# Automatic fraction collector

## Who needs it and why
Teaching and research labs share a pool of chromatography equipment. Someone now has to stand by the column and change test tubes by hand. Pool units are carried about, knocked by users and spilled on.

## What it does
- A bench instrument that divides a column's outflow among 100 test tubes, 15 x 100 mm, 12 mL each.
- Changes tube by time, drop count or a detector's peak signal, set at keys and a display.
- Next tube in place within 0.7 s, with the flow shut meanwhile. Every drop lands inside its tube.
- Tubes stay covered but visible. The full rack (1.2 kg of liquid) lifts out by hand and goes back one way only.

## Fits
- Bench space 300 wide, 460 deep with plugs, under a shelf at 450 mm. Racks are changed under that shelf.
- At most 8 kg with empty tubes.
- Feed: silicone hose, 2 mm bore, 3.4 mm outside, up to 1 bar.
- Pump: remote input, dry contact, 24 V 1 A.
- Mains: 220 V through a detachable IEC lead; at most 25 W running; no fan.

## Hard use
- A hand shoves the outlet sideways with 50 N: no damage.
- A finger presses the rack's edge with 20 N: the rack must not tip.
- A 250 mL spill stays away from the electrics and raises an alarm.
- Liquids: water-based buffers, including strong salt.
- Safety to IEC 61010-1.

## Business
- 600 a year.
- Works cost at most 450 euro, with tooling written off over two years.

# The design

## What the brief comes down to

The tubes with their liquid weigh 2.1 kg (100 x 9 g + 1.2 kg). They have to pass under an outlet, or the outlet over them, within 300 mm of bench width. The hard loads come from hands: 50 N at the outlet and 20 N on the rack's rim.

## Getting 100 tubes under one outlet

Tubes of 15 mm need holes of 15.5. A pitch of 17.3 leaves 1.8 mm between holes.

| Layout | At the brief's limits | Verdict |
|---|---|---|
| One ring of tubes | 17.3 mm pitch gives a ring about 566 mm across | Too wide |
| 10 x 10 rack, head on two slides | Rack 171 mm square | Fits, but two guided axes hang over wet tubes and the cover needs an opening about 156 mm square |
| Turning spiral rack, swinging arm | Rack 234 mm, tray 258 mm | Chosen; the cover needs only a 16 mm slot |

The spiral runs from a radius of 101 to 28.5 mm. The post stands 139 mm from the rack's axis, just outside the tray. With 123 mm of reach, a swing of 34.6 degrees covers all tubes.

## One motor for two turns

A second motor on the post would save gears. But it needs its own driver and homing, and steps lost on either axis would take the outlet off the spiral. I gear the post to the rack instead: 20:60, 20:60 and 20:98 teeth, module 1, in all 44.1 to 1. Three meshes also make post and rack turn opposite ways, as this spiral needs. A spring holds the teeth on one flank.

The longest step is the innermost, about 35 degrees. At 120 degrees/s with a 0.15 s ramp it takes 35/120 + 0.15 = 0.44 s. Tubes and discs have about 0.015 kg m², so the ramp needs 0.015 x 2.1/0.15 = 0.21 N m. A NEMA 17 stepper gives 0.25 N m at 1 A. Through a 20:80 belt that is 1.0 N m, of which I count on 0.6. Two 6000 bearings, 45 mm apart, carry the spindle.

There is no encoder. A home switch tells the turn, and a pin on the spindle tells the angle.

## When a hand shoves the head

50 N at 123 mm is 6.15 N m. Gears of this size should not see that, so a stop arm is cross-pinned to the post under the drive plate, and its pin runs into the end of a slot.

- Stop pin, 26 mm out: 237 N. At 6.4 mm from its shoulder the 6.5 mm shank sees 56 MPa.
- Post, 10 mm: 50 N x 194.5 mm gives 100 MPa in bending, about 115 with torsion, against a yield of about 230.
- Arm rod, 6 mm with its groove: 50 N x 75 mm over 18.6 mm³ gives about 200 MPa at the clamp.

If the motor drives against the stop, or a shove comes between the two stops, a ball plunger in the spindle pinion lets go at about 35 N mm, an estimate to be tested. That is 1.5 N m at the post. It drops in again after whole turns only, so the outlet returns to the spiral.

## A rack that lifts out but cannot tip

An empty rack resting on a 70 mm flange would tip under 20 N at the rim. The hub's spigot therefore passes the two lower discs. 20 N at 112.5 mm becomes a couple of about 70 N over their 32.5 mm spacing. An off-centre pin lets the rack seat one way only.

The shelf limits the post's height. The arm comes off after 29.5 mm of lift. The cover then clears the tubes with its top at about 410 mm.

## Arm, valve and drop head

Thumb screws with cone points seat in V grooves on post and rod, so arm and head go back at one angle. There is no trim: 0.1 mm at the post's groove moves the outlet over 2 mm. Groove, cross hole and clamp screw are therefore held to 0.03 to 0.06 mm.

A bought, normally shut 12 V valve sits on the clamp. Its short hose leads to a stainless needle. Drops fall through a glass liner across an infrared beam.

## Spills

The tray's floor is closed. It holds about 300 mL (442 cm² x 7 mm) before liquid reaches the screw heads, and drains to the rear. A comb of electrodes raises the alarm. Below it, a collar on the deck rings the spindle opening, an upstand lies inside the deck's seam, and an eave covers the rear sockets.

Liquid that falls past the tray lands mostly in the deck's corners, where the tray's comb cannot feel it. Four more combs of 40 x 24 mm therefore lie on the deck, three in its corners and one beside the post, on the same alarm. Splashes may set them off, and liquid can follow their lead past the eave to the spill plug.

## What 600 a year and 8 kg decide

A shell in 1.2 mm steel, about 0.18 m², would weigh some 1.1 kg more than 3 mm ABS and bring 7.1 kg to about 8.2. So the shell is moulded.

The rack's discs are not. A mould with 100 cores, assumed at 12,000 euro, adds 10 euro a disc over 1,200 units, before material. Routing needs no mould.

| Pieces | Material | Process and what it asks |
|---|---|---|
| Case, front lip, deck | ABS V0 | Moulded; draft, slides for vents, lip cemented in |
| Tray | ABS | Moulded; draft, drain drilled |
| Chassis, hatch | Steel DC01, 1.2 mm | Laser, zinc; chassis bent |
| Panel | Steel DC01, 1.5 mm | Laser, countersunk, painted |
| Drive plate, sector, stop arm | Steel S235, 3 and 8 mm | Laser; seats reamed in jigs, sector hobbed |
| Spindle, post, rod, studs, pins | Stainless 303 | Turned; long shafts ground |
| Housings, hub, collars, drive pillars, case and deck posts | Aluminium 6061-T6 | Turned |
| Arm clamp; index bar | Aluminium 6061-T6 | Milled; sawn |
| Pinions; lay wheels | Brass; acetal | Turned, hobbed |
| Head body, cap, needle holder | Black acetal | Turned |
| Rack discs; rack pillars | PVC; brass | Routed; turned |
| Cover | Acrylic | Sawn tube, laser-cut top, cemented |
| Overlay, spacer; gasket | PET; foam | Die cut |
| Key mat | Silicone | Pressed in a mould |
| Needle; drain tube; spring | Stainless 316; ABS; stainless 304 | Sawn; sawn; coiled |
| Circuit boards | FR4 | Etched, placed |

Motor, belt, pulleys, bearings, bushes, supply, inlet, display, valve and connectors are bought.

## Leads and hoses

Leads from the rear sockets rise through a grommet and cross on top of the drive plate. Belt and gears run underneath. The five sockets have 2 to 6 pins, so no plug fits another's socket. Valve and head leads hang free behind the rack. The pump relay follows the valve, because a shut valve has no waste port.

## Assembly and service

1. Build the drive on its plate; mesh the gears with the post on its home stop and the index pin in its switch.
2. Fit supply, inlet and main board to the chassis, then the drive.
3. Lower the case with its panel over it. Connect flat cables and panel earth through the open top, then screw on the deck and stick its combs down.
4. Add tray, hub, rack, cover and arm.

A hatch underneath reaches the belt and the first gears.

## Check against the brief

| Target | Verdict |
|---|---|
| 100 tubes, covered, one-way rack | Met: 100 places, clear acrylic cover, pin 16 mm off centre |
| Change by time, drops or peak | Keys, display, drop sensor and detector input are there; firmware to be tested |
| Next tube in 0.7 s | Move 0.44 s by calculation; valve time to be tested |
| Drops inside the tube | To be tested; about 2 mm error expected in a 13.2 mm mouth |
| 300 x 460 x 450 mm | Width 258 (about 290 with the feed hose) and height 382 met; the hose loop reaches about 410, and 440 as the arm lifts off. Depth about 413 to the ends of the signal plugs, 446 with their leads; feed and drain hoses are drawn to about 500 and must be led off sideways; mains plug to be tested |
| 8 kg | 7.1 kg estimated; to be weighed. Cover and rack only rest in place, so carrying has to be tried with them on |
| 50 N shove | Missed on a free bench: the instrument tips at about 20 N (70 N x 95 mm / 331.5 mm). Held down, the stop takes 50 N, but the thumb screw's brass cone sees about 1.2 kN (6.15 N m over 5 mm) and may dent; the rod has little reserve, and none when drawn 14 mm out (50 N x 89 mm over 18.6 mm³ is 239 MPa); see change 1 |
| 20 N on the rim | Cannot tip; sag of the discs to be tested |
| 250 mL spill | Met for what gets into the tray's bowl: about 300 mL, with alarm. A quick spill down the cover's outside mostly runs over the rim to the deck, as the gap there holds some 19 mL (785 x 3 x 8 mm) and the tray's lug nearly fills the cover's one notch; see change 3. Over the deck, which has combs of its own, to be tested; their lead can guide liquid to the spill plug. Missed over panel and side vents: no alarm there, and what gets in is to be tested; see change 3 |
| Strong salt | Missed: the valve's brass is wetted and must be rinsed after such runs; see change 2 |
| Hose, pump contact | Met: barbs for 2 mm bore; dry relay contact rated 24 V 1 A |
| 1 bar | Valve to be tested |
| 220 V, 25 W, no fan | C14 inlet for the detachable lead; no fan fitted. Vented both sides; power and heat inside to be tested |
| IEC 61010-1 | To be tested; V0 shell, earthed chassis and panel |
| 450 euro | Not costed; parts, work and tooling spread over 1,200 units have to be added up before release |

## Changes to make next

None of these is in the model that follows yet. All three hold up its release, the first because the instrument could fall on someone.

1. Let the arm swing aside at about 10 N at the outlet, half of what tips the instrument, by a sprung detent on the post in place of the thumb screw. How exactly it returns has to be tested; until the arm is put back, drops miss the tubes.
2. Replace the brass valve by a normally shut pinch valve on the silicone hose, so that salt touches no brass. Its time, power and hold at 1 bar have to be tested.
3. Put electrode combs at the panel's foot and below the side vents too, wired to the tray's alarm. Still to be worked out are a tight way for the first one's lead through the case, and a place below the left vents, where supply and earth stud fill the floor. Splashes may then set it off. Let the lead of the deck's combs hang in a loop below its plug, so that drops fall off before they reach it. Cut more notches in the cover's foot, narrower than the tray's lug so that the cover still fits one way only; how much of a quick spill they lead into the bowl has to be tested.

design.py (build123d, millimetres) builds the pieces and their assembly, and ends with product, the parts list, where each made piece names the folder of its shop programs. Its other words: bodies: what moves as one, the first standing still; joins: how the copies of a body hold; joints: a tree, each at 0 in the pose drawn; after: joints that move first; holds_by: the pair that keeps a setting, or hand, or load; stops: copies that meet at the end of a range; couples: gears, screws, belts and cables; springs: their two ends; cables: drawn only; order: each copy with the way it comes from, and how far; show: about six seconds of the product at work; comes_out: pulls right out; in_place: wound, tied or threaded where it sits; carries: the load of its use; yearly: how many are made in a year; spec: the ratings, loads, sizes and flows of such a product; turn: leaves its place by turning; drives: what moves each axis; tools: tool points with their payload; tolerances: datums, sizes and fits that matter, by piece. Part 1 of 4:

FILE: design.py
"""Automatic fraction collector: 100 tubes on a spiral, one stepper for rack and arm."""
import math
from functools import cache

from build123d import *


# Case
FLOOR = 8  # underside over the bench
SEAM = 121.5  # where the deck lies on the case
DECK = 128.5
CASE_W = 250  # at the seam
CASE_REAR = 143
CASE_FRONT = -125.5  # top of the slope
DRAFT = 1
WALL = 3
SLOPE = 35.5
NOSE_Y, NOSE_V, NOSE_R, NOSE_LAND = -218, 22, 60, 1.2  # at the sides; further out in the middle; tip radius; edge height
LIP_Y, LIP_V = -194, 14  # foot of the cove, likewise
COVE_DROP, COVE_V = 10, 3  # how far the cove falls before it turns down; less in the middle
RIM = 17  # flange under the deck
DAM_INSET, DAM_T, DAM_H = 3.5, 1.5, 2.8  # it stands inside the deck's wall, locates the deck and keeps liquid out of the seam
SPRUE_Y, SPRUE_D = -114.5, 4.4  # its stub lies under the deck
DECK_SPRUE_Y = -35  # its stub stands inside the collar, under the tray
GATE_RELIEF_D, GATE_RELIEF_H = 9, 0.7  # in the deck, clear of the scar of the tray's gate
REAR_NOTCH_W, REAR_NOTCH_TOP = 190, 80
EAVE_W, EAVE_L, EAVE_T, EAVE_FALL, EAVE_R = 180, 12, 2.5, 15, 2  # it leads drips past inlet and sockets
VENTS, VENT_PITCH, VENT_L, VENT_W, VENT_LEAN = 9, 6.2, 47, 3, 19
VENT_Y, VENT_Z = 84, 57  # middle of the field
DECK_BEVEL = 3
DECK_SINK = 6.8  # countersinks; the heads lie a little below the deck
DECK_COLLAR_D, DECK_COLLAR_T, DECK_COLLAR_H = 96, 1.8, 6  # round the spindle's opening and the tray's screws
CASE_POSTS = [(46, -115), (84, -24), (-84, -24), (-46, 130)]  # the screws of all but the first
DECK_POST_AT = (113, 70)  # holds the deck down beside the post's seal
DECK_SCREWS = [*CASE_POSTS, DECK_POST_AT]
NOSE_RIBS, RIB_X, RIB_T, RIB_GAP = (-182, -170), 119.5, 1.2, 0.3  # they set a push on the nose down on the chassis
GLUE = 0.05  # the cove is a moulding of its own, cemented in
CHEEK_FROM, CHEEK_Z, CHEEK_T = -206, (27, 44), 2.2  # the lip's cheeks lap the side walls and stop on the first ribs
INSIDE_R = 1  # inside corners of the mouldings

# Control panel; x to the right and y up the slope, from the panel's middle
PANEL_W, PANEL_H, PANEL_DOWN = 238, 95, 59.5
PANEL_T, PANEL_CHAMFER, PANEL_PLAY, STUD_HOLE, PANEL_SCREW_HOLE = 1.5, 0.3, 0.35, 3.6, 3.5
OVERLAY_T, OVERLAY_SPACER_T, OVERLAY_BORDER = 0.125, 0.2, 2.2  # keypad film: with its 1.6 N switch, a key takes 3 to 4 N
PANEL_STUDS, PANEL_STUD_L = [(x, 38) for x in (0, -110, 110)], 12  # the first earths the panel
PANEL_SCREW, PANEL_SINK = 2.5, 5.6  # the countersink takes the full cone of ISO 7046
PANEL_SCREW_INSET = PANEL_SINK / 2 + PANEL_T  # one thickness of sheet stays beside each countersink
PANEL_SCREWS = [(k * (PANEL_W / 2 - PANEL_SCREW_INSET), PANEL_SCREW_INSET - PANEL_H / 2) for k in (-1, 0, 1)]  # the overlay covers most of each head
APERTURE_W, APERTURE_FROM, APERTURE_TO, EAR_W, EAR_L = 213, 17.5, 92, 13, 7  # down the slope; the ear takes the middle stud
LEDGE, LEDGE_RAMP, RECESS_FLARE = 4.5, 2.5, 40  # the wall is thicker under the panel's seat; the flare lets the mould draw
GASKET, GASKET_Y, GASKET_R = (232.3, 82.3), 3.5, 5  # middle line of the foam frame between panel and case
GASKET_W, GASKET_T, GROOVE_W, GROOVE_H = 3.5, 1.5, 4, 1  # squeezed by a third when the panel meets its seat
LCD_AT, WINDOW = (-56.5, 3.5), (67, 37)
LCD_BOARD, LCD_HOLES, LCD_BEZEL, LCD_FRONT = (93, 70), (88, 65), (83, 50), 7.6  # 12864 module
KEYS_AT, KEY_PITCH, KEY_HOLE = (71.5, 2), 16, 13
KEY_CROWN, KEY_LIFT = 0.4, 0.1  # only a key's middle touches the overlay, and lifts it, so the film sinks less below flat
MAT, MAT_T, SWITCH_H, KEY_GAP = 68, 1, 5.1, 0.1  # the switch stands 5 high on its solder
KEY_BOARD, KEY_HEADER = (70, 80), (0, -35)
STANDOFF, PCB = 8, 1.6

# Chassis and electrics
SHEET = 1.2
CHASSIS_W, CHASSIS_REAR, CHASSIS_TOP, CHASSIS_BEND = 245, 140, 88, 1.2
FLANGE_FROM, FLANGE_TO, FLANGE_TOP = -186, 115, 26
REAR_PANEL_W = 220
BASE = FLOOR + SHEET
FEET = [(x, y) for x in (-95, 95) for y in (-165, 112)] + [(-38, -34), (62, -16)]  # the last two stand under the rack
HATCH_AT, HATCH, HATCH_OPENING, HATCH_HOLES = (7, 51), (84, 140), (76, 118), (38, 128)  # under belt and gears
SUPPLY_AT, WASHER_T, LOCK_T = (-74, 31), 0.5, 0.8  # its terminals face the rear; two washers keep each screw within the 2 mm that the supply allows
MAIN_AT, MAIN_BOARD = (-35, -95), (140, 90)
MAIN_HOLES = [(-65, -40), (0, -40), (65, -40), (-65, 40), (1, 27), (65, 40)]
INLET_AT, INLET_CUT, INLET_SCREWS = (-68, 48), (27.5, 47.5), 40  # IEC 60320 C14
INLET_DEPTH, TAB, TAB_GRIP, SLEEVE = 24, (0.8, 4.8, 8), 0.04, (3.6, 6.4, 16)  # each tab lies wholly inside an insulated receptacle
INLET_TABS = [(-7, -15.5), (7, -15.5), (0, -11.5), (-4, 10.5), (4, 10.5), (-4, 17.5), (4, 17.5)]
SOCKETS_AT, SOCKET_HOLE = {"detector": (-10, 36), "valve": (12, 36), "head": (34, 36), "spill": (12, 58), "pump": (-10, 58)}, 12.2  # GX12
SOCKET_PINS = {"valve": 2, "detector": 3, "head": 4, "spill": 5, "pump": 6}  # no plug fits another's socket
EARTH_STUDS = [(-105, 96), (78, -88)]  # for inlet and supply; for the panel, reached from above while the deck is off
STAY_D, STAY_TAP = 8, 9

# Drive
PLATE_Z, PLATE_T = 72, 3
PLATE_TOP = PLATE_Z + PLATE_T
PLATE_OUTLINE = [(-38, -32), (40, -32), (118, 46), (118, 135), (-38, 135)]
DRIVE_PILLARS = [(-24, -24), (64, 2), (108, 126), (-30, 126)]
HOUSING_TOP, HOUSING_PCD, HOUSING_TAP, PILOT_L = 134, 33, 8, 2.8
HOUSING_D, HOUSING_PILOT, HOUSING_LIP = 40, 25, 22
BEARING_BORE, BEARING_D, BEARING_W, BEARING_Z = 10, 26, 8, (77, 122)  # 6000
CIRCLIP_GROOVE = (27.2, 1.3)  # DIN 472, 26
CIRCLIP_Z = BEARING_Z[1] + BEARING_W + 0.2
SPINDLE_FOOT, SPINDLE_END, SPINDLE_WAIST, FLAT, FLAT_L, CENTRE_D = 27, 8, 13, 0.5, 7, 2.5
KEY, KEY_L, KEY_SEAT = 2, 10, 1.2  # DIN 6885
MOTOR_S, MOTOR_L, MOTOR_HOLES, MOTOR_PILOT = 42.3, 40, 31, 22  # NEMA 17
MOTOR_IN, MOTOR_OUT = 8, 2  # travel in its slots; the belt passes the pulleys' flanges from 5 inward
BELT_PITCH, BELT_TEETH, BELT_W, PULLEY_TEETH = 2, 140, 6, (20, 80)  # GT2
BELT_CENTRES, MOTOR_ANGLE = 87.9, 97
PULLEY_Z = 68  # top of both hubs
MODULE, PINION_TEETH, WHEEL_TEETH, SECTOR_TEETH, BACKLASH = 1, 20, 60, 98, 0.08
PINION_Z, PINION_W, PINION_HUB, PINION_HUB_L = 35, 8, 16, 8
# Overload clutch: a ball plunger in the pinion's hub sits in one dimple of the spindle. The arm needs 4 N mm there, and the ball lets go at about 35.
# It drops in again after whole turns only, so the outlet stays on the spiral.
DIMPLE_D, DETENT_GAP = 2.2, 0.1
LAY_W, LAY_SPIGOT, LAY_SPIGOT_L, WHEEL_W, LAY_BORE = 10, 14, 6, 5, 6
LAY_Z = (34, 26)  # underside of each lay pinion
STUD_D, STUD_PILOT, STUD_GROOVE, STUD_TAIL = 12, 8, 5, 2.5
SECTOR_Z, SECTOR_T, SECTOR_FAN, SECTOR_HUB = 27, 8, 31, 13
FLAG_R, FLAG_ANGLE, FLAG_D = 35, -64, 3  # angles from the sector's middle
# The stop arm is pinned to the post close under the plate, so a push on the head goes into the slot's end past sector and gears.
# 50 N at the outlet puts 237 N on the stop pin, and 56 MPa in its shank.
STOP_R, STOP_ANGLE, STOP_D, STOP_SHANK, STOP_PLAY = 26, 48, 8, 6.5, 0.6
STOP_ARM_W, STOP_ARM_T, THRUST_WASHER, END_FLOAT = 20, 8, (20, 10.5, 2), 0.1
CROSS_PIN_D, CROSS_PIN_WALL, CROSS_PIN_SLOT, CROSS_PIN_TAPER = 3, 0.6, 0.36, 0.6  # ISO 8752
HOOK_D, PIN_SHANK, PIN_GROOVE, PIN_GROOVE_W, PIN_TAIL = 6, 5, 4.4, 1.3, 3
SENSOR_HOLES = 19
INDEX_ANGLE, INDEX_R, INDEX_PIN_L, INDEX_BAR, INDEX_FOOT, INDEX_SCREWS = -30, 36, 22, (8, 16), 16, 9  # the sector tells the turn, the index the angle
INDEX_COLLAR_D, INDEX_COLLAR_L = 16, 7.5
ANCHOR_AT, SPRING_Z, SPRING_D, SPRING_WIRE = (28, 80), 54.5, 7, 0.7
BUSH_D, BUSH_L, BUSH_FLANGE = 16, 10, (22, 3)
POST_PILOT, POST_FLANGE_D, POST_FLANGE_T, POST_HOUSING_D, POST_NECK = 24, 42, 5, 27, 22
SEAL_T, SEAL_SQUEEZE = 3, 0.9
SEAL_Z = DECK - WALL - SEAL_T + SEAL_SQUEEZE
COLLAR_D, COLLAR_W = 20, 10  # DIN 705 A10
RUN, SLIP, KNURL = 0.04, 0.02, 0.08  # off the shaft, or on it over a knurl
DOWEL_FIT = 0.02  # undersize reamer

# The leads of the rear sockets and of the home and end switches rise through a grommet and cross the drive on top of its plate, where nothing moves
GROMMET_AT, GROMMET_HOLE, GROMMET_BORE, GROMMET_D, GROMMET_LIP = (27, 108), 20, 15, 25, 2
LOOM_D, MOTOR_LEADS_D, MOTOR_WIRE = 9, 3.4, 1.4
LOOM_TIES, MOTOR_TIE = [((17, 58), -135), ((-24, 31), -120)], ((-42, 44), -95)  # where the bundle passes, and its heading; the screw is on its left
STRAP_W, STRAP_T, TIE_HEAD, TIE_EYE, TIE_EYE_T = 3.6, 1.2, (6.4, 8.8, 4.6), 4.4, 1.8  # cable tie with a screw eye

# Tray, rack and cover
TRAY_D, TRAY_BOWL_D, TRAY_WALL = 258, 248, 2.5
TRAY_Z, TRAY_STEP, TRAY_TOP = 137.5, 147.5, 158
TRAY_FOOT_D, TRAY_COLLAR_TOP, TRAY_TOWER_TOP, TRAY_PCD = 190, 152.5, 147, 80
TRAY_SCREW_ANGLES = (90, 215, 325)  # uneven, so that the tray fits one way only
SPILL_R, SPILL_BOARD, SPILL_LEAD = 88, (40, 24, 0.8), (0, -9)
DECK_COMBS = [(98, -106), (-98, -106), (-98, 125), (45, 125)]  # more spill boards, where liquid falls past the tray; the last lies beside the post
SPILL_LEAD_D, SPILL_LEAD_HOLE, SPILL_LEAD_Z = 2, 2.2, 154  # the lead leaves through the rim, between the lug's ribs
DRAIN_D, DRAIN_WALL, DRAIN_HOLE, DRAIN_FROM, DRAIN_L = 6, 1, 6.1, 116, 32  # at the rear, its bore level with the floor
LUG_ANGLE, LUG_W, LUG_T, LUG_FROM = 75, 11.6, 2, 118.5  # two ribs at the rear that clock the cover
NOTCH_W, NOTCH_H, NOTCH_LEAD = 12, 9, 2  # in the cover's wall, over the lug
COVER_RIBS, COVER_PLAY = 6, 0.8  # they centre the cover
HUB_Z, HUB_SEAT, HUB_D, HUB_FLANGE_T, HUB_BODY, HUB_RECESS = 149, 154.5, 70, 4, 58, 52
SPIGOT_D, SPIGOT_TOP, SPIGOT_CONE, SPIGOT_TIP = 20, 216, 8, 13.5  # it passes the two lower discs, so the rack cannot tip
HUB_WELL, HUB_WELL_Z = 12.5, 169.5  # for the hub's screw
RACK_PIN_R, RACK_PIN_D, RACK_PIN_L, RACK_PIN_NOSE = 16, 4, 18, (1.5, 4)
DISC_D, DISC_T, DISC_Z = 234, 4, (164.5, 197, 240.5)
PILLAR_R, PILLAR_ANGLE, PILLAR_D, PILLAR_FOOT_D, PILLAR_FOOT_L = 112.5, 39, 5, 7, 20
PILLAR_STUD, PILLAR_TAP = 9, 7.5
TUBES, TUBE_D, TUBE_L, TUBE_WALL, TUBE_PITCH = 100, 15, 100, 0.9, 17.3
TUBE_HOLE, TUBE_SEAT = 15.5, 13
TUBE_AT_OUTLET = 34  # counted from the rim
COVER_D, COVER_T, COVER_TOP = 247, 3, 293
COVER_Z = TRAY_STEP + TRAY_WALL
SLOT_W, SLOT_FROM, SLOT_TO = 16, -34, 7  # degrees about the post, from -y

# Post and arm; the arm's x runs from the post to the outlet
POST_D, POST_TOP, POST_CROWN, POST_ANGLE = 10, 356, 4.5, 48
CROWN_NECK_D, CROWN_NECK_R = 7.5, 1  # under the post's ball end
ARM_Z, ARM_ANGLE, REACH = 331.5, -95, 123
CLAMP_W, CLAMP_T, CLAMP_BACK, CLAMP_TAPER, CLAMP_NOSE, CLAMP_NOSE_W = 20, 10, -11, 39, 48, 11
NOSE_D, NOSE_CHAMFER = 9.5, 4.5  # the nose ends in a round face, with a 45 degree cone behind it
ROD_D, ROD_FROM, ROD_TO, ROD_TRAVEL, ROD_SCREW_X = 6, 21, 87, 15, 37
ROD_TENON = 5.5
THUMB_L, THUMB_HEAD, THUMB_TIP = 14, (10.5, 4), 1
# The thumb screws' cone points seat in V grooves behind the post and on the rod's right side: arm and head go back at one angle only
POST_VEE, POST_VEE_FROM, ROD_VEE, ROD_VEE_TO = 3.5, 303, 1.9, 53  # each groove's root from the axis, and its end
AIM_SCREW, AIM_VEE, AIM_PIN = 0.05, 0.03, 0.06  # the clamp's screw, the post's groove and its cross hole aim the outlet at the spiral, and are held this close
VALVE_X, VALVE_BODY, VALVE_HOLES, PORT_Z, COIL_H, VALVE_LIFT = 22, (18, 20, 17), (11, 11.6), 6.5, 24, 1.5
VALVE_PLATE_T, VALVE_NUT = 0.8, 12.5
BARB_SEAL = (9.5, 5, 0.8)
NECK_X, NECK_D = 73, 13
HEAD_X, HEAD_END, HEAD_D, HEAD_SCREW_X = 89, 133, 24, 96
PLUG_D, PLUG_L, PLUG_SEAT, HEAD_BORE, LEAD_NOTCH = 21, 11, 17, 16, 4.4
CAP_SPIGOT, CAP_SPIGOT_L, CAP_BORE, CAP_HOLLOW = 20, 3.5, 17, 3
LINER_D, LINER_BORE, LINER_L, LINER_SEAT, HOLDER_FOOT, HOLDER_SPIGOT = 8, 6.4, 17, -10.2, 7, 8.5
LEAD_D, TIE_W = 3.8, 2.5  # a tie behind the notch takes a pull on the lead
DROP_BOARD, DROP_BOARD_X = (26, 15.8, 1), 121
HOLDER_D, HOLDER_SEAT, HOLDER_TOP, HOLDER_SCREW_Z, HOLDER_SCREW = 9.5, 10.5, 24.5, (20, 14.5), 1.6
NEEDLE_D, NEEDLE_WALL, NEEDLE_TIP, NEEDLE_L = 2.3, 0.25, 5, 36

# Enclosed supply
SUPPLY_L = 99  # length
SUPPLY_W = 82  # width
SUPPLY_H = 30  # height
SUPPLY_HOLES = [[-37.0, -31.0], [-37.0, 31.0], [37.0, -31.0], [37.0, 31.0]]  # threaded holes in the base, x and y
SUPPLY_THREAD = 3  # their thread
SUPPLY_SCREW_IN = 2  # how deep a screw may enter the base
SUPPLY_ENDS = 5  # screw terminals
SUPPLY_PITCH = 9.5  # terminals, centre to centre
SUPPLY_STEP = 17  # length of the terminals' end
SUPPLY_VENTS = [8, 8]  # ventilation holes along and across
SUPPLY_VENT_X = -8.5  # middle of the ventilation holes
SUPPLY_FAN = []  # fan diameter; none if it cools by itself

# Ball plunger
BALL_PLUNGER_D = 4  # thread, M
BALL_PLUNGER_L = 9  # body length, without the nose
BALL_PLUNGER_NOSE = 2.5  # ball diameter
BALL_PLUNGER_S = 0.8  # stroke; the nose stands out as far
BALL_PLUNGER_SLOT = 0.6  # screwdriver slot's width; 0 with a hexagon socket
BALL_PLUNGER_HEX = 0  # hexagon socket across flats; 0 with a slot
BALL_PLUNGER_DEEP = 0.7  # depth of the slot or socket

SUNK_HEAD = {2.5: (5.5, 4.7), 3: (6.3, 5.5)}  # ISO 7046: the full cone, and the rim it is trimmed to
THREAD = {1.6: 0.35, 2: 0.4, 2.5: 0.45, 3: 0.5, 4: 0.7, 5: 0.8}  # ISO metric coarse
UP = (Align.CENTER, Align.CENTER, Align.MIN)
DOWN = (Align.CENTER, Align.CENTER, Align.MAX)


def polar(r, angle, about=(0, 0)):
    return (about[0] + r * math.cos(math.radians(angle)), about[1] + r * math.sin(math.radians(angle)))


def grid(size, about=(0, 0)):
    return [(about[0] + i * size[0] / 2, about[1] + j * size[1] / 2) for i in (-1, 1) for j in (-1, 1)]


def tan(angle):
    return math.tan(math.radians(angle))


# The gears stand in a row between spindle and post.
LAY_PITCH = MODULE * (PINION_TEETH + WHEEL_TEETH) / 2
LAY_AT = [polar(k * LAY_PITCH, POST_ANGLE) for k in (1, 2)]
POST_AT = polar(2 * LAY_PITCH + MODULE * (PINION_TEETH + SECTOR_TEETH) / 2, POST_ANGLE)
MOTOR_AT = polar(BELT_CENTRES, MOTOR_ANGLE)
RACK_PIN_AT = polar(RACK_PIN_R, POST_ANGLE + 180)
RATIO = (WHEEL_TEETH / PINION_TEETH) ** 2 * SECTOR_TEETH / PINION_TEETH


def under_outlet(turn):
    """The point of the rack that lies under the outlet when the rack has made this turn."""
    x, y = polar(REACH, ARM_ANGLE - turn / RATIO, POST_AT)
    return polar(math.hypot(x, y), math.degrees(math.atan2(y, x)) - turn)


def next_place(turn, way):
    step = 15 * way
    for _ in range(12):
        step *= TUBE_PITCH / math.dist(under_outlet(turn), under_outlet(turn + step))
    return turn + step


TURNS = [0]  # the rack's turn for each tube
while len(TURNS) < TUBE_AT_OUTLET:
    TURNS.insert(0, next_place(TURNS[0], -1))
while len(TURNS) < TUBES:
    TURNS.append(next_place(TURNS[-1], 1))
PLACES = [under_outlet(turn) for turn in TURNS]
SWING = (-TURNS[-1] / RATIO, -TURNS[0] / RATIO)
SECTOR_ANGLE = POST_ANGLE + 180 + 2.5 * 360 / SECTOR_TEETH  # a gap lies on the line of centres
SECTOR_BACK = ARM_ANGLE + 180 - SECTOR_ANGLE  # its set screw lies in line with the post's groove
# The gears are meshed with the post on its home stop and the index pin in its switch.
HOME_TURN = INDEX_ANGLE - (POST_ANGLE + 90) - 360
OVERTRAVEL = (TURNS[0] - HOME_TURN) / RATIO  # 4 degrees from the first and last tube to the stops, where the teeth are still in full mesh
STOPS = (SWING[0] - OVERTRAVEL, SWING[1] + OVERTRAVEL)
SENSOR_ANGLES = [SECTOR_ANGLE + FLAG_ANGLE + stop for stop in STOPS]  # on a stop, the flag stands in the middle of its switch
STOP_AT = polar(STOP_R, SECTOR_ANGLE + STOP_ANGLE, POST_AT)
THRUST_Z = PLATE_TOP - PILOT_L - BUSH_FLANGE[1] - END_FLOAT - THRUST_WASHER[2]
CROSS_PIN_Z = THRUST_Z - STOP_ARM_T / 2
CROSS_PIN_ANGLE = STOP_ANGLE + 90 - SECTOR_BACK  # from the post's flat
SPRING_L = math.dist(STOP_AT, ANCHOR_AT) - HOOK_D
TIES = [*((at, heading, LOOM_D) for at, heading in LOOM_TIES), (*MOTOR_TIE, MOTOR_LEADS_D)]
TIE_SCREWS = [polar(d / 2 + TIE_HEAD[2] + TIE_EYE, heading + 90, at) for at, heading, d in TIES]
HOUSING_SCREWS = [polar(HOUSING_PCD / 2, a) for a in (30, 150, 270)]
TRAY_SCREWS = [polar(TRAY_PCD / 2, a) for a in TRAY_SCREW_ANGLES]
PILLARS = [polar(PILLAR_R, PILLAR_ANGLE + 90 * k) for k in range(4)]
KEY_PLACES = [((i - 1.5) * KEY_PITCH, (1.5 - j) * KEY_PITCH) for j in range(4) for i in range(4)]
KEY_SCREWS = grid((2 * KEY_PITCH, 2 * KEY_PITCH))
MAIN_SCREWS = [(MAIN_AT[0] + x, MAIN_AT[1] + y) for x, y in MAIN_HOLES]
SUPPLY_SCREWS = [(SUPPLY_AT[0] - y, SUPPLY_AT[1] + x) for x, y in SUPPLY_HOLES]
HATCH_SCREWS = grid(HATCH_HOLES, HATCH_AT)
INDEX_Z = SPINDLE_FOOT + INDEX_COLLAR_L / 2
DETENT_Z = PINION_Z + PINION_HUB_L / 2
INDEX_BAR_AT = polar(INDEX_R + INDEX_BAR[0] / 2, INDEX_ANGLE)
INDEX_BAR_SCREWS = [polar(s * INDEX_SCREWS / 2, INDEX_ANGLE + 90, INDEX_BAR_AT) for s in (-1, 1)]
SPINDLE_TOP = HUB_WELL_Z - 0.5
DRAIN_Z = TRAY_Z + TRAY_WALL + DRAIN_D / 2 - DRAIN_WALL
TRAY_GATE_Y = HOUSING_D / 2 + 1.55  # under the tray's neck
SLOPE_PLANE = Plane((0, CASE_FRONT, SEAM), x_dir=(1, 0, 0), z_dir=(0, -math.sin(math.radians(SLOPE)), math.cos(math.radians(SLOPE))))
PANEL = Location(SLOPE_PLANE) * Pos(0, -PANEL_DOWN)  # the panel's front face
ARM = Pos(*POST_AT, ARM_Z) * Rot(0, 0, ARM_ANGLE)


# ---- Shared features

def steps(*lengths, start=0, edge=0.4):
    """Half section of a turned piece from (diameter, length) pairs, with its outer corners chamfered."""
    points, z = [(0, start)], start
    for k, (d, length) in enumerate(lengths):
        before = lengths[k - 1][0] if k else 0
        after = lengths[k + 1][0] if k + 1 < len(lengths) else 0
        r, top = d / 2, z + length
        points += [(r - edge, z), (r, z + edge)] if d - before > 2.2 * edge else [(r, z)]
        points += [(r, top - edge), (r - edge, top)] if d - after > 2.2 * edge else [(r, top)]
        z = top
    return half_section([*points, (0, z)])


def half_section(points):
    return Face(Wire.make_polygon([(r, 0, z) for r, z in points]))


def tap_depth(d, depth):
    return depth + 3 * THREAD[d]


def tapped(d, depth):
    """A blind tapped hole down from z = 0, with the tap drill's run-on and point."""
    core, end = (d - THREAD[d]) / 2, -tap_depth(d, depth)
    return Solid.revolve(half_section([(0, 0), (d / 2, 0), (d / 2, -depth), (core, -depth), (core, end), (0, end - core / tan(59))]), 360, Axis.Z)


def bore(d, z0, z1, lead=(0.4, 0.4)):
    """A bore with a lead-in chamfer at its lower and upper end."""
    r = d / 2
    low = [(r + lead[0], z0), (r, z0 + lead[0])] if lead[0] else [(r, z0)]
    high = [(r, z1 - lead[1]), (r + lead[1], z1)] if lead[1] else [(r, z1)]
    return Solid.revolve(half_section([(0, z0), *low, *high, (0, z1)]), 360, Axis.Z)


def vee(root, end, length):
    """A 90 degree groove that opens toward +x and runs along z from its end, which has the cutter's cone."""
    with BuildPart() as groove:
        with BuildSketch(Plane.XY.offset(end)):
            Polygon((root, 0), (root + 3, -3), (root + 3, 3), align=None)
        extrude(amount=length)
        with BuildSketch(Plane.XY.offset(end)):
            Polygon((root, 0), (root + 3, 0), (root + 3, 3), align=None)
        revolve(axis=Axis((0, 0, end), (-math.copysign(1, length), 0, 0)), revolution_arc=180)
    return groove.part


def gear(teeth):
    """Involute spur gear, 20 degrees, with a tooth on +x."""
    pitch = MODULE * teeth / 2
    base, root, tip = pitch * math.cos(math.radians(20)), pitch - 1.25 * MODULE, pitch + MODULE
    involute = lambda r: math.degrees(math.tan(math.acos(base / r)) - math.acos(base / r))
    half = lambda r: 90 / teeth - math.degrees(BACKLASH / 2 / pitch) + involute(pitch) - involute(max(r, base))
    radii = [max(base, root) + (tip - max(base, root)) * f for f in (0, 0.4, 1)]
    edges = []
    for k in range(teeth):
        a, step = k * 360 / teeth, 360 / teeth
        rising, falling = ([polar(r, a + s * half(r)) for r in radii] for s in (-1, 1))
        edges += [Edge.make_three_point_arc(*rising), Edge.make_line(rising[2], falling[2]), Edge.make_three_point_arc(*falling)]
        if base > root:
            edges += [Edge.make_line(polar(root, a - half(root)), rising[0]), Edge.make_line(falling[0], polar(root, a + half(root)))]
        edges.append(Edge.make_line(polar(root, a + half(root)), polar(root, a + step - half(root))))
    return Face(Wire(edges))


# ---- Case

def slope_z(y):
    return SEAM - (CASE_FRONT - y) * tan(SLOPE)


def case_spread(z):
    return (SEAM - z) * tan(DRAFT)


def gasket_line(out):
    """The gasket's middle line, moved outward."""
    with BuildSketch() as line:
        with Locations((0, GASKET_Y)):
            RectangleRounded(GASKET[0] + 2 * out, GASKET[1] + 2 * out, GASKET_R + out)
    return line.sketch


def gasket_groove():
    """z = 0 is the panel's seat."""
    with BuildPart() as groove:
        for side, mode in ((1, Mode.ADD), (-1, Mode.SUBTRACT)):
            loft([Pos(0, 0, up - GROOVE_H) * gasket_line(side * (GROOVE_W / 2 + up * tan(RECESS_FLARE))) for up in (0, GROOVE_H)], ruled=True, mode=mode)
    return groove.part


@cache
def case_block():
    """The case's outside before the cove is cut, with the panel's recess and the gasket's groove."""
    side, rear = CASE_W / 2 + case_spread(FLOOR), CASE_REAR + case_spread(FLOOR)
    with BuildPart() as block:
        with BuildSketch(Plane.XY.offset(FLOOR)) as plan:
            Polygon((side, rear), (-side, rear), (-side, NOSE_Y - 0.5), (0, NOSE_Y - NOSE_V - 0.5), (side, NOSE_Y - 0.5), align=None)
            fillet(plan.vertices().sort_by(Axis.Y)[0], NOSE_R)
            fillet(plan.vertices().group_by(Axis.Y)[-1], 2.5)
        extrude(amount=SEAM - FLOOR, taper=DRAFT)
        split(bisect_by=SLOPE_PLANE, keep=Keep.BOTTOM)
        slope = block.faces().filter_by(Plane(PANEL))[0]
        fillet(slope.edges().sort_by(Axis.X)[::len(slope.edges()) - 1], 0.9)
        for up in (0, 2 * PANEL_T):
            out = PANEL_PLAY + up * tan(RECESS_FLARE)
            with BuildSketch(Plane(PANEL).offset(up - PANEL_T)):
                RectangleRounded(PANEL_W + 2 * out, PANEL_H + 2 * out, 2 + out)
        loft(ruled=True, mode=Mode.SUBTRACT)
        add(PANEL * Pos(0, 0, -PANEL_T) * gasket_groove(), mode=Mode.SUBTRACT)
    return block.part


def case_room(inset):
    """What lies inside the walls; it is open to the front and below."""
    low = FLOOR - 10
    side, rear = CASE_W / 2 + case_spread(low) - inset, CASE_REAR + case_spread(low) - inset
    with BuildPart() as room:
        with BuildSketch(Plane.XY.offset(low)):
            Polygon((side, rear), (-side, rear), (-side, -320), (side, -320), align=None)
        extrude(amount=SEAM - inset - low, taper=DRAFT)
        split(bisect_by=SLOPE_PLANE.offset(-inset), keep=Keep.BOTTOM)
        fillet(room.edges().filter_by(lambda e: e.center().Z > FLOOR), INSIDE_R)
    return room.part


@cache
def cove(grow=0):
    """The hollow under the V-shaped nose, or the same a wall's thickness further in."""
    half, rise = CASE_W / 2, NOSE_V / (CASE_W / 2)
    round_x = NOSE_R * rise

    def section(x):
        v = 1 - (abs(x) if abs(x) >= round_x else (x * x / round_x + round_x) / 2) / half
        nose, foot = NOSE_Y - NOSE_V * v, LIP_Y - LIP_V * v + grow
        top = slope_z(nose) - NOSE_LAND
        start, knee, end = (x, nose - 3 + 0.35 * grow, top + 1 + grow), (x, foot - 0.2 * grow, top - COVE_DROP + COVE_V * v + 0.7 * grow), (x, foot, FLOOR - 2)
        corners = [end, (x, foot + 1, -40), (x, -330, -40), (x, -330, start[2]), start]
        return Wire([Edge.make_bezier(start, knee, end), *(Edge.make_line(a, b) for a, b in zip(corners, corners[1:]))])

    left, middle, right = (Solid.make_loft([section(x) for x in xs]) for xs in ((-170, -round_x), (-round_x, 0, round_x), (round_x, 170)))
    return middle.fuse(left, right)


def vent_pins(side, length):
    """The nine vents of one side, from the inside of the wall outward."""
    with BuildPart() as pins:
        with BuildSketch(Plane.YZ.offset(side * (CASE_W / 2 - WALL - 1))):
            with Locations((VENT_Y, VENT_Z)), GridLocations(VENT_PITCH, 0, VENTS, 1):
                SlotOverall(VENT_L, VENT_W, rotation=90 + VENT_LEAN)
        extrude(amount=side * length)
    return pins.part


def nose_ribs():
    high = SEAM - FLANGE_TOP - RIB_GAP
    with BuildPart() as ribs:
        for side in (-1, 1):
            for y in NOSE_RIBS:
                for up in (0, high):
                    with BuildSketch(Plane.XY.offset(FLANGE_TOP + RIB_GAP + up)):
                        with Locations((side * CASE_W / 2, y)):
                            Rectangle(CASE_W - 2 * RIB_X + 2 * up * tan(0.55), RIB_T + 2 * up * tan(0.55))
                loft(ruled=True)
        add(case_room(WALL - 1), mode=Mode.INTERSECT)
    return ribs.part


def ledge():
    """The thicker wall under the panel."""
    half = PANEL_H / 2
    with BuildPart() as pad:
        with BuildSketch(Plane(PANEL * Location(Plane.YZ))):
            Polygon((-half, -LEDGE), (half, -LEDGE), (half + LEDGE_RAMP, -WALL), (-half - LEDGE_RAMP, -WALL), align=None)
        extrude(amount=CASE_W / 2 - 1, both=True)
    return pad.part


def dam():
    """The upstand on the case's flange, and the stub of the sprue."""
    front, rear = CASE_FRONT + DAM_INSET + 1, CASE_REAR - DAM_INSET
    with BuildPart() as upstand:
        for inset, taper, mode in ((0, DRAFT, Mode.ADD), (DAM_T, -DRAFT, Mode.SUBTRACT)):
            with BuildSketch(Plane.XY.offset(SEAM)):
                with Locations((0, (front + rear) / 2)):
                    RectangleRounded(CASE_W - 2 * (DAM_INSET + inset), rear - front - 2 * inset, 2.5 - inset)
            extrude(amount=DAM_H, taper=taper, mode=mode)
        with Locations((0, SPRUE_Y, SEAM)):
            Cone(SPRUE_D / 2, SPRUE_D / 2 - DAM_H * tan(DRAFT), DAM_H, align=UP)
    return upstand.part


EAVE_PLANE = Plane((0, CASE_REAR + case_spread(REAR_NOTCH_TOP), REAR_NOTCH_TOP)).rotated((-EAVE_FALL, 0, 0))  # its underside


def over_eave():
    """The air between the rear wall and the eave's top, with the fillet at its root."""
    wall = lambda z: (CASE_REAR + case_spread(z), z)
    root = wall(REAR_NOTCH_TOP + EAVE_T / math.cos(math.radians(EAVE_FALL)))
    tip = polar(2 * EAVE_L, -EAVE_FALL, root)
    with BuildPart() as air:
        with BuildSketch(Plane.YZ) as section:
            Polygon(root, tip, (tip[0], SEAM), wall(SEAM), align=None)
            fillet(section.vertices().sort_by_distance((*root, 0))[0], EAVE_R)
        extrude(amount=CASE_W / 2, both=True)
    return air.part


def eave_block():
    """The eave with all that lies under it."""
    lean = 3
    spread = (REAR_NOTCH_TOP - FLOOR) * tan(lean)
    with BuildPart() as block:
        with BuildSketch(Plane.XY.offset(FLOOR)):
            with Locations((0, EAVE_PLANE.origin.Y - 1 + EAVE_L / 2)):
                Rectangle(EAVE_W + 2 * spread, EAVE_L + 2 * spread)
        extrude(amount=REAR_NOTCH_TOP, taper=lean)
        split(bisect_by=EAVE_PLANE.offset(EAVE_T + 2 * EAVE_R), keep=Keep.BOTTOM)
        add(over_eave(), mode=Mode.SUBTRACT)
    return block.part


def rear_notch(depth):
    """The opening for the chassis's rear panel, from inside the wall outward."""
    with BuildPart() as notch:
        with BuildSketch(Plane.XZ.offset(-CASE_REAR + 2 * WALL)) as outline:
            Trapezoid(REAR_NOTCH_W + 8, REAR_NOTCH_TOP, 87, align=(Align.CENTER, Align.MIN))
            fillet(outline.vertices().group_by(Axis.Y)[-1], 4)
        extrude(amount=-depth)
    return notch.part


@cache
def case_moulding():
    with BuildPart() as case:
        add(case_block())
        add(cove(), mode=Mode.SUBTRACT)
        add(case_room(WALL), mode=Mode.SUBTRACT)
        add([ledge(), nose_ribs()])
        with BuildSketch(Plane.XY.offset(SEAM - WALL - 1)):
            with Locations((0, (CASE_REAR + CASE_FRONT) / 2)):
                RectangleRounded(CASE_W - 2 * RIM, CASE_REAR - CASE_FRONT - 2 * RIM, 5)
            for x, y in CASE_POSTS[1:3]:  # ears for the screws under the tray
                with Locations((math.copysign(CASE_W / 2 - RIM, x), y)):
                    SlotCenterToCenter(CASE_W - 2 * RIM - 2 * abs(x), RIM, mode=Mode.SUBTRACT)
            with Locations(*DECK_SCREWS):
                Circle(1.7)
        extrude(amount=WALL + 2, mode=Mode.SUBTRACT)
        near, ear, far = (CASE_FRONT - s * math.cos(math.radians(SLOPE)) for s in (APERTURE_TO, APERTURE_FROM + EAR_L, APERTURE_FROM))
        with BuildSketch(Plane.XY.offset(FLOOR)):
            with Locations((0, (near + far) / 2)):
                RectangleRounded(APERTURE_W, far - near, 3)
            with Locations((PANEL_STUDS[0][0], far)):
                RectangleRounded(EAR_W, 2 * (far - ear), 3, mode=Mode.SUBTRACT)
        extrude(amount=SEAM, mode=Mode.SUBTRACT)
        add(rear_notch(4 * WALL), mode=Mode.SUBTRACT)
        for side in (-1, 1):
            add(vent_pins(side, 3 * WALL), mode=Mode.SUBTRACT)
        add([dam(), eave_block().split(EAVE_PLANE, Keep.TOP)])
    return case.part


def make_case():
    with BuildPart() as case:
        add(case_moulding())
        with BuildSketch(Plane(PANEL)):
            with Locations(*PANEL_STUDS):
                Circle(STUD_HOLE / 2)
            with Locations(*PANEL_SCREWS):
                Circle(PANEL_SCREW / 2 + 0.25)
        extrude(amount=-2 * WALL, mode=Mode.SUBTRACT)
    return case.part


def lip_cheeks():
    low, high = CHEEK_Z
    end = NOSE_RIBS[0] - RIB_T / 2 - (high - FLANGE_TOP) * tan(0.55) - GLUE
    wall = lambda z: CASE_W / 2 + case_spread(z) - WALL - GLUE
    with BuildPart() as cheeks:
        for y in (CHEEK_FROM, end):
            less = (y - CHEEK_FROM) * tan(0.55)
            with BuildSketch(Plane.XZ.offset(-y)):
                Polygon((wall(low) - CHEEK_T + less, low + less), (wall(low) - less, low + less), (wall(high) - less, high - less), (wall(high) - CHEEK_T + less, high - less), align=None)
        loft(ruled=True)
        mirror(about=Plane.YZ)
    return cheeks.part


def make_front_lip():
    with BuildPart() as lip:
        add(case_room(WALL + GLUE))
        add(cove(WALL), mode=Mode.INTERSECT)
        add(lip_cheeks() - cove(WALL / 2))
        add(cove(), mode=Mode.SUBTRACT)
        split(bisect_by=Plane.XY.offset(FLOOR), keep=Keep.TOP)
    return lip.part


def deck_block():
    """The deck's outside, with the countersinks, the collar and the stub of the sprue."""
    height = DECK - SEAM
    with BuildPart() as block:
        with BuildSketch():
            with Locations((0, (CASE_REAR + CASE_FRONT) / 2)):
                RectangleRounded(CASE_W, CASE_REAR - CASE_FRONT, 1.2)
        extrude(amount=height, taper=1.5)
        with BuildSketch(Plane.YZ):
            Polygon((CASE_FRONT - 1, height - 4 - 4 / DECK_BEVEL), (CASE_FRONT + 2 * DECK_BEVEL, height + 4), (CASE_FRONT - 1, height + 4), align=None)
        extrude(amount=CASE_W, both=True, mode=Mode.SUBTRACT)
        fillet(block.faces().sort_by(Axis.Z)[-1].edges(), 0.8)
        with Locations(*[(x, y, height) for x, y in DECK_SCREWS]):
            Cone(1.7, DECK_SINK / 2, DECK_SINK / 2 - 1.7, align=DOWN, mode=Mode.SUBTRACT)
        outer, inner, top, lean = DECK_COLLAR_D / 2, DECK_COLLAR_D / 2 - DECK_COLLAR_T, height + DECK_COLLAR_H, DECK_COLLAR_H * tan(DRAFT)
        revolve(half_section([(inner, height), (outer, height), (outer - lean, top), (inner + lean, top)]), Axis.Z)
        with Locations((0, DECK_SPRUE_Y, height)):
            Cone(SPRUE_D / 2, SPRUE_D / 2 - lean, DECK_COLLAR_H, align=UP)
        with Locations((0, TRAY_GATE_Y, height)):
            Cone(GATE_RELIEF_D / 2 - GATE_RELIEF_H, GATE_RELIEF_D / 2, GATE_RELIEF_H, align=DOWN, mode=Mode.SUBTRACT)
    return block.part


def make_deck():
    depth = DECK - SEAM - WALL
    holes = [((0, 0), HOUSING_D + 1.2), (POST_AT, POST_NECK + 1.2)]
    with BuildPart() as hollow:
        with BuildSketch():
            with Locations((0, (CASE_REAR + CASE_FRONT) / 2 + 0.5)):
                RectangleRounded(CASE_W - 2 * WALL, CASE_REAR - CASE_FRONT - 2 * WALL - 1, 2 * INSIDE_R)
        extrude(amount=depth, taper=1.5)
        # ribs and bosses under the tray
        revolve(half_section([(TRAY_FOOT_D / 2 - 1.7, 0), (TRAY_FOOT_D / 2 - 0.1, 0), (TRAY_FOOT_D / 2, depth), (TRAY_FOOT_D / 2 - 1.8, depth)]), Axis.Z, mode=Mode.SUBTRACT)
        with Locations(*DECK_SCREWS, *TRAY_SCREWS):
            Cone(3.4, 3.5, depth, align=UP, mode=Mode.SUBTRACT)
        fillet(hollow.edges().group_by(Axis.Z)[-1], INSIDE_R)
    with BuildPart() as deck:
        add(deck_block())
        add(hollow.part, mode=Mode.SUBTRACT)
        for at, d in holes:
            with Locations((*at, depth)):
                Cylinder(d / 2, WALL, align=UP, mode=Mode.SUBTRACT)
        with Locations(*DECK_SCREWS):
            Cylinder(1.7, DECK - SEAM, align=UP, mode=Mode.SUBTRACT)
        with Locations(*TRAY_SCREWS):
            Cylinder(1.15, DECK - SEAM, align=UP, mode=Mode.SUBTRACT)
    return deck.part


CHASSIS_HOLES = [(FEET + HATCH_SCREWS, 4.2), (MAIN_SCREWS, 4.2), (EARTH_STUDS, 4), (DRIVE_PILLARS, 4.5), (CASE_POSTS + SUPPLY_SCREWS, 3.4)]
BEND_X = CHASSIS_W / 2 - SHEET - CHASSIS_BEND
BEND_Y = CHASSIS_REAR - SHEET - CHASSIS_BEND
BEND_Z = BASE + CHASSIS_BEND


def chassis_floor():
    side, front = BEND_X, LIP_Y + WALL + 0.8
    with BuildSketch() as floor:
        Polygon((-side, front), (0, front - LIP_V + 1), (side, front), (side, BEND_Y - 4), (REAR_PANEL_W / 2, BEND_Y - 4), (REAR_PANEL_W / 2, BEND_Y),
                (-REAR_PANEL_W / 2, BEND_Y), (-REAR_PANEL_W / 2, BEND_Y - 4), (-side, BEND_Y - 4), align=None)
        fillet(floor.vertices().filter_by(lambda v: v.Y < BEND_Y - 1), 2)
        for places, d in CHASSIS_HOLES:
            with Locations(*places):
                Circle(d / 2, mode=Mode.SUBTRACT)
        with Locations(HATCH_AT):
            RectangleRounded(*HATCH_OPENING, 4, mode=Mode.SUBTRACT)
    return floor.sketch


def side_flange():
    """In y and z."""
    with BuildSketch() as flange:
        with Locations(((FLANGE_FROM + FLANGE_TO) / 2, (BEND_Z + FLANGE_TOP) / 2)):
            Rectangle(FLANGE_TO - FLANGE_FROM, FLANGE_TOP - BEND_Z)
        fillet(flange.vertices().group_by(Axis.Y)[-1], 2)
    return flange.sketch


def rear_panel():
    """In x and z."""
    with BuildSketch() as panel:
        with Locations((0, (BEND_Z + CHASSIS_TOP) / 2)):
            Rectangle(REAR_PANEL_W, CHASSIS_TOP - BEND_Z)
        fillet(panel.vertices().group_by(Axis.Y)[-1], 3)
        with Locations(INLET_AT):
            RectangleRounded(*INLET_CUT, 2, mode=Mode.SUBTRACT)
            with GridLocations(INLET_SCREWS, 0, 2, 1):
                Circle(2.1, mode=Mode.SUBTRACT)
        with Locations(*SOCKETS_AT.values()):
            Circle(SOCKET_HOLE / 2, mode=Mode.SUBTRACT)
    return panel.sketch


def make_chassis():
    floor, panel = Pos(0, 0, FLOOR) * chassis_floor(), Plane.XZ.offset(-CHASSIS_REAR) * rear_panel()
    flange = Plane.YZ.offset(CHASSIS_W / 2) * side_flange()
    with BuildPart() as chassis:
        extrude(flange, SHEET, dir=(-1, 0, 0))
        with BuildSketch(Plane.XZ.offset(-FLANGE_TO)):
            with Locations((BEND_X, BEND_Z)):
                Circle(CHASSIS_BEND + SHEET)
                Circle(CHASSIS_BEND, mode=Mode.SUBTRACT)
                Rectangle(10, 10, align=(Align.MIN, Align.MAX), mode=Mode.INTERSECT)
        extrude(amount=FLANGE_TO - FLANGE_FROM)
        mirror(about=Plane.YZ)
        extrude(floor, SHEET, dir=(0, 0, 1))
        extrude(panel, SHEET, dir=(0, -1, 0))
        with BuildSketch(Plane.YZ):
            with Locations((BEND_Y, BEND_Z)):
                Circle(CHASSIS_BEND + SHEET)
                Circle(CHASSIS_BEND, mode=Mode.SUBTRACT)
                Rectangle(10, 10, align=(Align.MIN, Align.MAX), mode=Mode.INTERSECT)
        extrude(amount=REAR_PANEL_W / 2, both=True)
    return chassis.part


def make_hatch():
    with BuildPart() as hatch:
        with BuildSketch():
            RectangleRounded(*HATCH, 8)
            with Locations(*grid(HATCH_HOLES)):
                Circle(1.7, mode=Mode.SUBTRACT)
        extrude(amount=SHEET)
    return hatch.part


def stay(length, thread):
    with BuildPart() as part:
        revolve(steps((STAY_D, length)), Axis.Z)
        with Locations(Pos(0, 0, length), Rot(180, 0, 0)):
            add(tapped(thread, STAY_TAP), mode=Mode.SUBTRACT)
    return part.part


def make_case_post():
    return stay(SEAM - WALL - BASE, 3)


def make_deck_post():
    return stay(SEAM - WALL - PLATE_TOP, 3)


def make_drive_pillar():
    return stay(PLATE_Z - BASE, 4)


# ---- Control panel

def panel_blank():
    with BuildPart() as panel:
        with BuildSketch():
            RectangleRounded(PANEL_W, PANEL_H, 2)
            with Locations(LCD_AT):
                RectangleRounded(LCD_BEZEL[0] + 1, LCD_BEZEL[1] + 1, 0.6, mode=Mode.SUBTRACT)
            with Locations(KEYS_AT), Locations(*KEY_PLACES):
                Circle(KEY_HOLE / 2, mode=Mode.SUBTRACT)
            with Locations(*grid(LCD_HOLES, LCD_AT), *grid((2 * KEY_PITCH, 2 * KEY_PITCH), KEYS_AT)):
                Circle(2.1, mode=Mode.SUBTRACT)
            with Locations(*PANEL_STUDS):
                Circle(1.5, mode=Mode.SUBTRACT)
        extrude(amount=PANEL_T)
    return panel.part


def make_panel():
    with BuildPart() as panel:
        add(panel_blank())
        chamfer(panel.faces().sort_by(Axis.Z)[-1].outer_wire().edges(), PANEL_CHAMFER)
        with Locations(*[(x, y, PANEL_T) for x, y in PANEL_SCREWS]):
            CounterSinkHole(PANEL_SCREW_HOLE / 2, PANEL_SINK / 2, counter_sink_angle=90)
    return panel.part


def make_panel_gasket():
    """Closed-cell EPDM foam with an adhesive back, at its free thickness."""
    frame = gasket_line(GASKET_W / 2) - gasket_line(-GASKET_W / 2)
    with BuildPart() as gasket:
        extrude(frame, GASKET_T, dir=(0, 0, 1))
    return gasket.part


OVERLAY = (PANEL_W - 2 * OVERLAY_BORDER, PANEL_H - 2 * OVERLAY_BORDER)


def make_overlay():
    """One unbroken film over keys and display: the panel can be wiped down."""
    with BuildPart() as overlay:
        with BuildSketch():
            RectangleRounded(*OVERLAY, 1)
        extrude(amount=OVERLAY_T)
    return overlay.part

def make_overlay_spacer():
    """Adhesive on both faces, between panel and overlay."""
    with BuildPart() as spacer:
        with BuildSketch():
            RectangleRounded(*OVERLAY, 1)
            with Locations(LCD_AT):
                RectangleRounded(*WINDOW, 1, mode=Mode.SUBTRACT)
            with Locations(KEYS_AT), Locations(*KEY_PLACES):
                Circle(KEY_HOLE / 2, mode=Mode.SUBTRACT)
        extrude(amount=OVERLAY_SPACER_T)
    return spacer.part


def make_key_mat():
    """z = 0 lies against the panel; each crowned key has a pip over its switch, and a rim stands on the key board."""
    room, r, top = STANDOFF - PANEL_T, KEY_HOLE / 2 - 0.3, PANEL_T + OVERLAY_SPACER_T + KEY_LIFT
    with BuildPart() as key:
        with BuildSketch(Plane.XZ):
            with BuildLine():
                Polyline((0, top), (0, 0), (r, 0), (r, top - KEY_CROWN))
                TangentArc((0, top), (r, top - KEY_CROWN), tangent=(1, 0))
            make_face()
        revolve(axis=Axis.Z)
    with BuildPart() as mat:
        with Locations(*KEY_PLACES):
            add(key.part)
        with BuildSketch():
            RectangleRounded(MAT, MAT, 3)
        extrude(amount=-room)
        with BuildSketch(Plane.XY.offset(-MAT_T)):
            RectangleRounded(MAT - 3, MAT - 3, 1.5)
        extrude(amount=-room, mode=Mode.SUBTRACT)
        with Locations(*[(x, y, -MAT_T) for x, y in KEY_PLACES]):
            Cylinder(2, room - MAT_T - SWITCH_H - KEY_GAP, align=DOWN)
        with Locations(*KEY_SCREWS):
            Cylinder(2.3, MAT_T, align=DOWN, mode=Mode.SUBTRACT)
    return mat.part


def circuit_board(size, holes, d, thickness=PCB):
    with BuildPart() as board:
        with BuildSketch():
            Rectangle(*size)
            if holes:
                with Locations(*holes):
                    Circle(d / 2, mode=Mode.SUBTRACT)
        extrude(amount=thickness)
    return board.part


def make_key_board():
    return circuit_board(KEY_BOARD, KEY_SCREWS, 3.2)


def make_main_board():
    return circuit_board(MAIN_BOARD, MAIN_HOLES, 3.2)


def make_spill_board():
    return circuit_board(SPILL_BOARD[:2], [], 0, SPILL_BOARD[2])


def make_drop_board():
    return circuit_board(DROP_BOARD[:2], [(REACH - DROP_BOARD_X, 0)], LINER_D + 0.2, DROP_BOARD[2])


# ---- Drive

PLATE_SEATS = [((0, 0), HOUSING_PILOT), (POST_AT, POST_PILOT), *((at, STUD_PILOT) for at in LAY_AT), (ANCHOR_AT, PIN_SHANK)]
SENSOR_SCREWS = [polar(FLAG_R + s * SENSOR_HOLES / 2, a, POST_AT) for a in SENSOR_ANGLES for s in (-1, 1)]
PLATE_THREADS = [*((at, 3) for at in SENSOR_SCREWS), *((at, 4) for at in TIE_SCREWS)]


def plate_blank():
    """The drive plate as cut, before its seats are bored and its threads tapped."""
    stop, play, travel = SECTOR_ANGLE + STOP_ANGLE, math.degrees(STOP_PLAY / STOP_R), MOTOR_IN + MOTOR_OUT
    with BuildSketch() as blank:
        Polygon(*PLATE_OUTLINE, align=None)
        fillet(blank.vertices(), 6)
        with Locations(*DRIVE_PILLARS):
            Circle(2.25, mode=Mode.SUBTRACT)
        with Locations((0, 0), POST_AT), Locations(*HOUSING_SCREWS):
            Circle(1.7, mode=Mode.SUBTRACT)
        with Locations(DECK_POST_AT, *INDEX_BAR_SCREWS):
            Circle(1.7, mode=Mode.SUBTRACT)
        with Locations(GROMMET_AT):
            Circle(GROMMET_HOLE / 2, mode=Mode.SUBTRACT)
        with Locations(Pos(*MOTOR_AT) * Rot(0, 0, MOTOR_ANGLE) * Pos(MOTOR_OUT - travel / 2, 0)):
            SlotCenterToCenter(travel, MOTOR_PILOT + 0.4, mode=Mode.SUBTRACT)
            with GridLocations(MOTOR_HOLES, MOTOR_HOLES, 2, 2):
                SlotCenterToCenter(travel, 3.4, mode=Mode.SUBTRACT)
        with BuildLine(mode=Mode.PRIVATE):
            way = CenterArc(POST_AT, STOP_R, stop + STOPS[0] + play, STOPS[1] - STOPS[0] - 2 * play)
        SlotArc(way, STOP_D + 2 * STOP_PLAY, mode=Mode.SUBTRACT)
    return blank.sketch


def make_drive_plate():
    blank = plate_blank()
    with BuildPart() as plate:
        extrude(blank, PLATE_T, dir=(0, 0, 1))
        for at, d in PLATE_SEATS + PLATE_THREADS:
            with Locations(at):
                Cylinder(d / 2, PLATE_T, align=UP, mode=Mode.SUBTRACT)
    return plate.part


def spindle_housing_blank():
    top = HOUSING_TOP - PLATE_TOP
    with BuildPart() as housing:
        revolve(steps((HOUSING_PILOT - RUN, PILOT_L), (HOUSING_D, top), start=-PILOT_L), Axis.Z)
        add(bore(HOUSING_LIP, -PILOT_L, top, (0, 0)), mode=Mode.SUBTRACT)
        add(bore(BEARING_D - 0.005, BEARING_Z[0] - PLATE_TOP, top, (0, 0.6)), mode=Mode.SUBTRACT)  # K7; the housing is warmed to take the bearings
        with Locations((0, 0, CIRCLIP_Z - PLATE_TOP)):
            Cylinder(CIRCLIP_GROOVE[0] / 2, CIRCLIP_GROOVE[1], align=UP, mode=Mode.SUBTRACT)
    return housing.part


def make_spindle_housing():
    with BuildPart() as housing:
        add(spindle_housing_blank())
        with Locations(*[Pos(x, y) * Rot(180, 0, 0) for x, y in HOUSING_SCREWS]):
            add(tapped(3, HOUSING_TAP), mode=Mode.SUBTRACT)
    return housing.part


def post_housing_blank():
    top = HOUSING_TOP - PLATE_TOP
    with BuildPart() as housing:
        revolve(steps((POST_PILOT - RUN, PILOT_L), (POST_FLANGE_D, POST_FLANGE_T), (POST_HOUSING_D, SEAL_Z - PLATE_TOP - POST_FLANGE_T),
                      (POST_NECK, HOUSING_TOP - SEAL_Z), start=-PILOT_L), Axis.Z)
        add(bore(BUSH_D, -PILOT_L, top), mode=Mode.SUBTRACT)
    return housing.part


def make_post_housing():
    with BuildPart() as housing:
        add(post_housing_blank())
        with Locations(*HOUSING_SCREWS):
            Cylinder(1.5, POST_FLANGE_T, align=UP, mode=Mode.SUBTRACT)
    return housing.part


JOURNAL = BEARING_BORE + 0.005  # k5
SPINDLE_FLATS = (SPINDLE_FOOT, PULLEY_Z - 0.5 - FLAT_L)  # for index collar and pulley
DIMPLE_ROOT = (SPINDLE_END - DIMPLE_D) / 2  # opposite the flats
BALL_NOSE_R = DIMPLE_ROOT + BALL_PLUNGER_NOSE * (math.sqrt(2) - 1) / 2  # where the seated ball comes nearest the axis
KEY_Z = (HUB_SEAT + SPINDLE_TOP) / 2


def spindle_blank():
    with BuildPart() as blank:
        revolve(steps((SPINDLE_END - SLIP, PULLEY_Z - SPINDLE_FOOT), (JOURNAL, BEARING_Z[0] + BEARING_W - PULLEY_Z), (SPINDLE_WAIST, BEARING_Z[1] - BEARING_Z[0] - BEARING_W),
                      (JOURNAL, HUB_SEAT - BEARING_Z[1]), (SPINDLE_END - SLIP, SPINDLE_TOP - HUB_SEAT), start=SPINDLE_FOOT, edge=0.3), Axis.Z)
        with Locations((0, 0, SPINDLE_TOP)):
            add(tapped(3, STAY_TAP), mode=Mode.SUBTRACT)
        with Locations((0, 0, SPINDLE_FOOT)):
            Cone(CENTRE_D / 2, 0, CENTRE_D / 2, align=UP, mode=Mode.SUBTRACT)
    return blank.part


def make_spindle():
    with BuildPart() as spindle:
        add(spindle_blank())
        with Locations(*[(SPINDLE_END / 2 - FLAT, 0, z) for z in SPINDLE_FLATS]):
            Box(2, SPINDLE_END, FLAT_L, align=(Align.MIN, Align.CENTER, Align.MIN), mode=Mode.SUBTRACT)
        with Locations(Pos(-DIMPLE_ROOT, 0, DETENT_Z) * Rot(0, -90, 0)):
            Cone(0, DIMPLE_D, DIMPLE_D, align=UP, mode=Mode.SUBTRACT)
        with BuildSketch(Plane.YZ.offset(SPINDLE_END / 2 - KEY_SEAT)):
            with Locations((0, KEY_Z)):
                SlotOverall(KEY_L, KEY, rotation=90)
        extrude(amount=KEY, mode=Mode.SUBTRACT)
    return spindle.part


def pinion_blank():
    with BuildPart() as blank:
        revolve(steps((PINION_HUB, PINION_HUB_L), (MODULE * (PINION_TEETH + 2), PINION_W), edge=0.3), Axis.Z)
        add(bore(SPINDLE_END, 0, PINION_HUB_L + PINION_W), mode=Mode.SUBTRACT)
    return blank.part


def make_spindle_pinion():
    with BuildPart() as pinion:
        extrude(gear(PINION_TEETH), PINION_HUB_L + PINION_W, dir=(0, 0, 1))
        add(pinion_blank(), mode=Mode.INTERSECT)
        with Locations(Pos(0, 0, PINION_HUB_L / 2) * Rot(0, 90, 0)):
            Cylinder(BALL_PLUNGER_D / 2, PINION_HUB, align=UP, mode=Mode.SUBTRACT)
    return pinion.part


def index_collar_blank():
    with BuildPart() as blank:
        revolve(steps((INDEX_COLLAR_D, INDEX_COLLAR_L), edge=0.3), Axis.Z)
        add(bore(SPINDLE_END, 0, INDEX_COLLAR_L), mode=Mode.SUBTRACT)
    return blank.part


def make_index_collar():
    """Fast on the spindle, it carries the index pin and keeps the pinion on."""
    with BuildPart() as collar:
        add(index_collar_blank())
        with Locations(Pos(0, 0, INDEX_COLLAR_L / 2) * Rot(0, 90, 0)):
            Cylinder(1.5, INDEX_COLLAR_D, align=UP, mode=Mode.SUBTRACT)
        with Locations(Pos(0, 0, INDEX_COLLAR_L / 2) * Rot(-90, 0, 0)):
            Cylinder((FLAG_D - DOWEL_FIT) / 2, INDEX_COLLAR_D, align=UP, mode=Mode.SUBTRACT)
    return collar.part


def make_index_bar():
    """It hangs under the drive plate and holds the index switch; x points away from the spindle."""
    with BuildPart() as bar:
        with Locations((0, 0, INDEX_FOOT)):
            Box(*INDEX_BAR, PLATE_Z - INDEX_FOOT, align=UP)
        with Locations(*[(0, s * INDEX_SCREWS / 2, PLATE_Z) for s in (-1, 1)]):
            add(tapped(3, HOUSING_TAP), mode=Mode.SUBTRACT)
        with Locations(*[Pos(0, 0, INDEX_Z + s * SENSOR_HOLES / 2) * Rot(0, 90, 0) for s in (-1, 1)]):
            Cylinder(1.5, INDEX_BAR[0], mode=Mode.SUBTRACT)
    return bar.part


def lay_pinion_blank():
    with BuildPart() as blank:
        revolve(steps((MODULE * (PINION_TEETH + 2), LAY_W), (LAY_SPIGOT + KNURL, LAY_SPIGOT_L), edge=0.3), Axis.Z)
        add(bore(LAY_BORE, 0, LAY_W + LAY_SPIGOT_L), mode=Mode.SUBTRACT)
    return blank.part
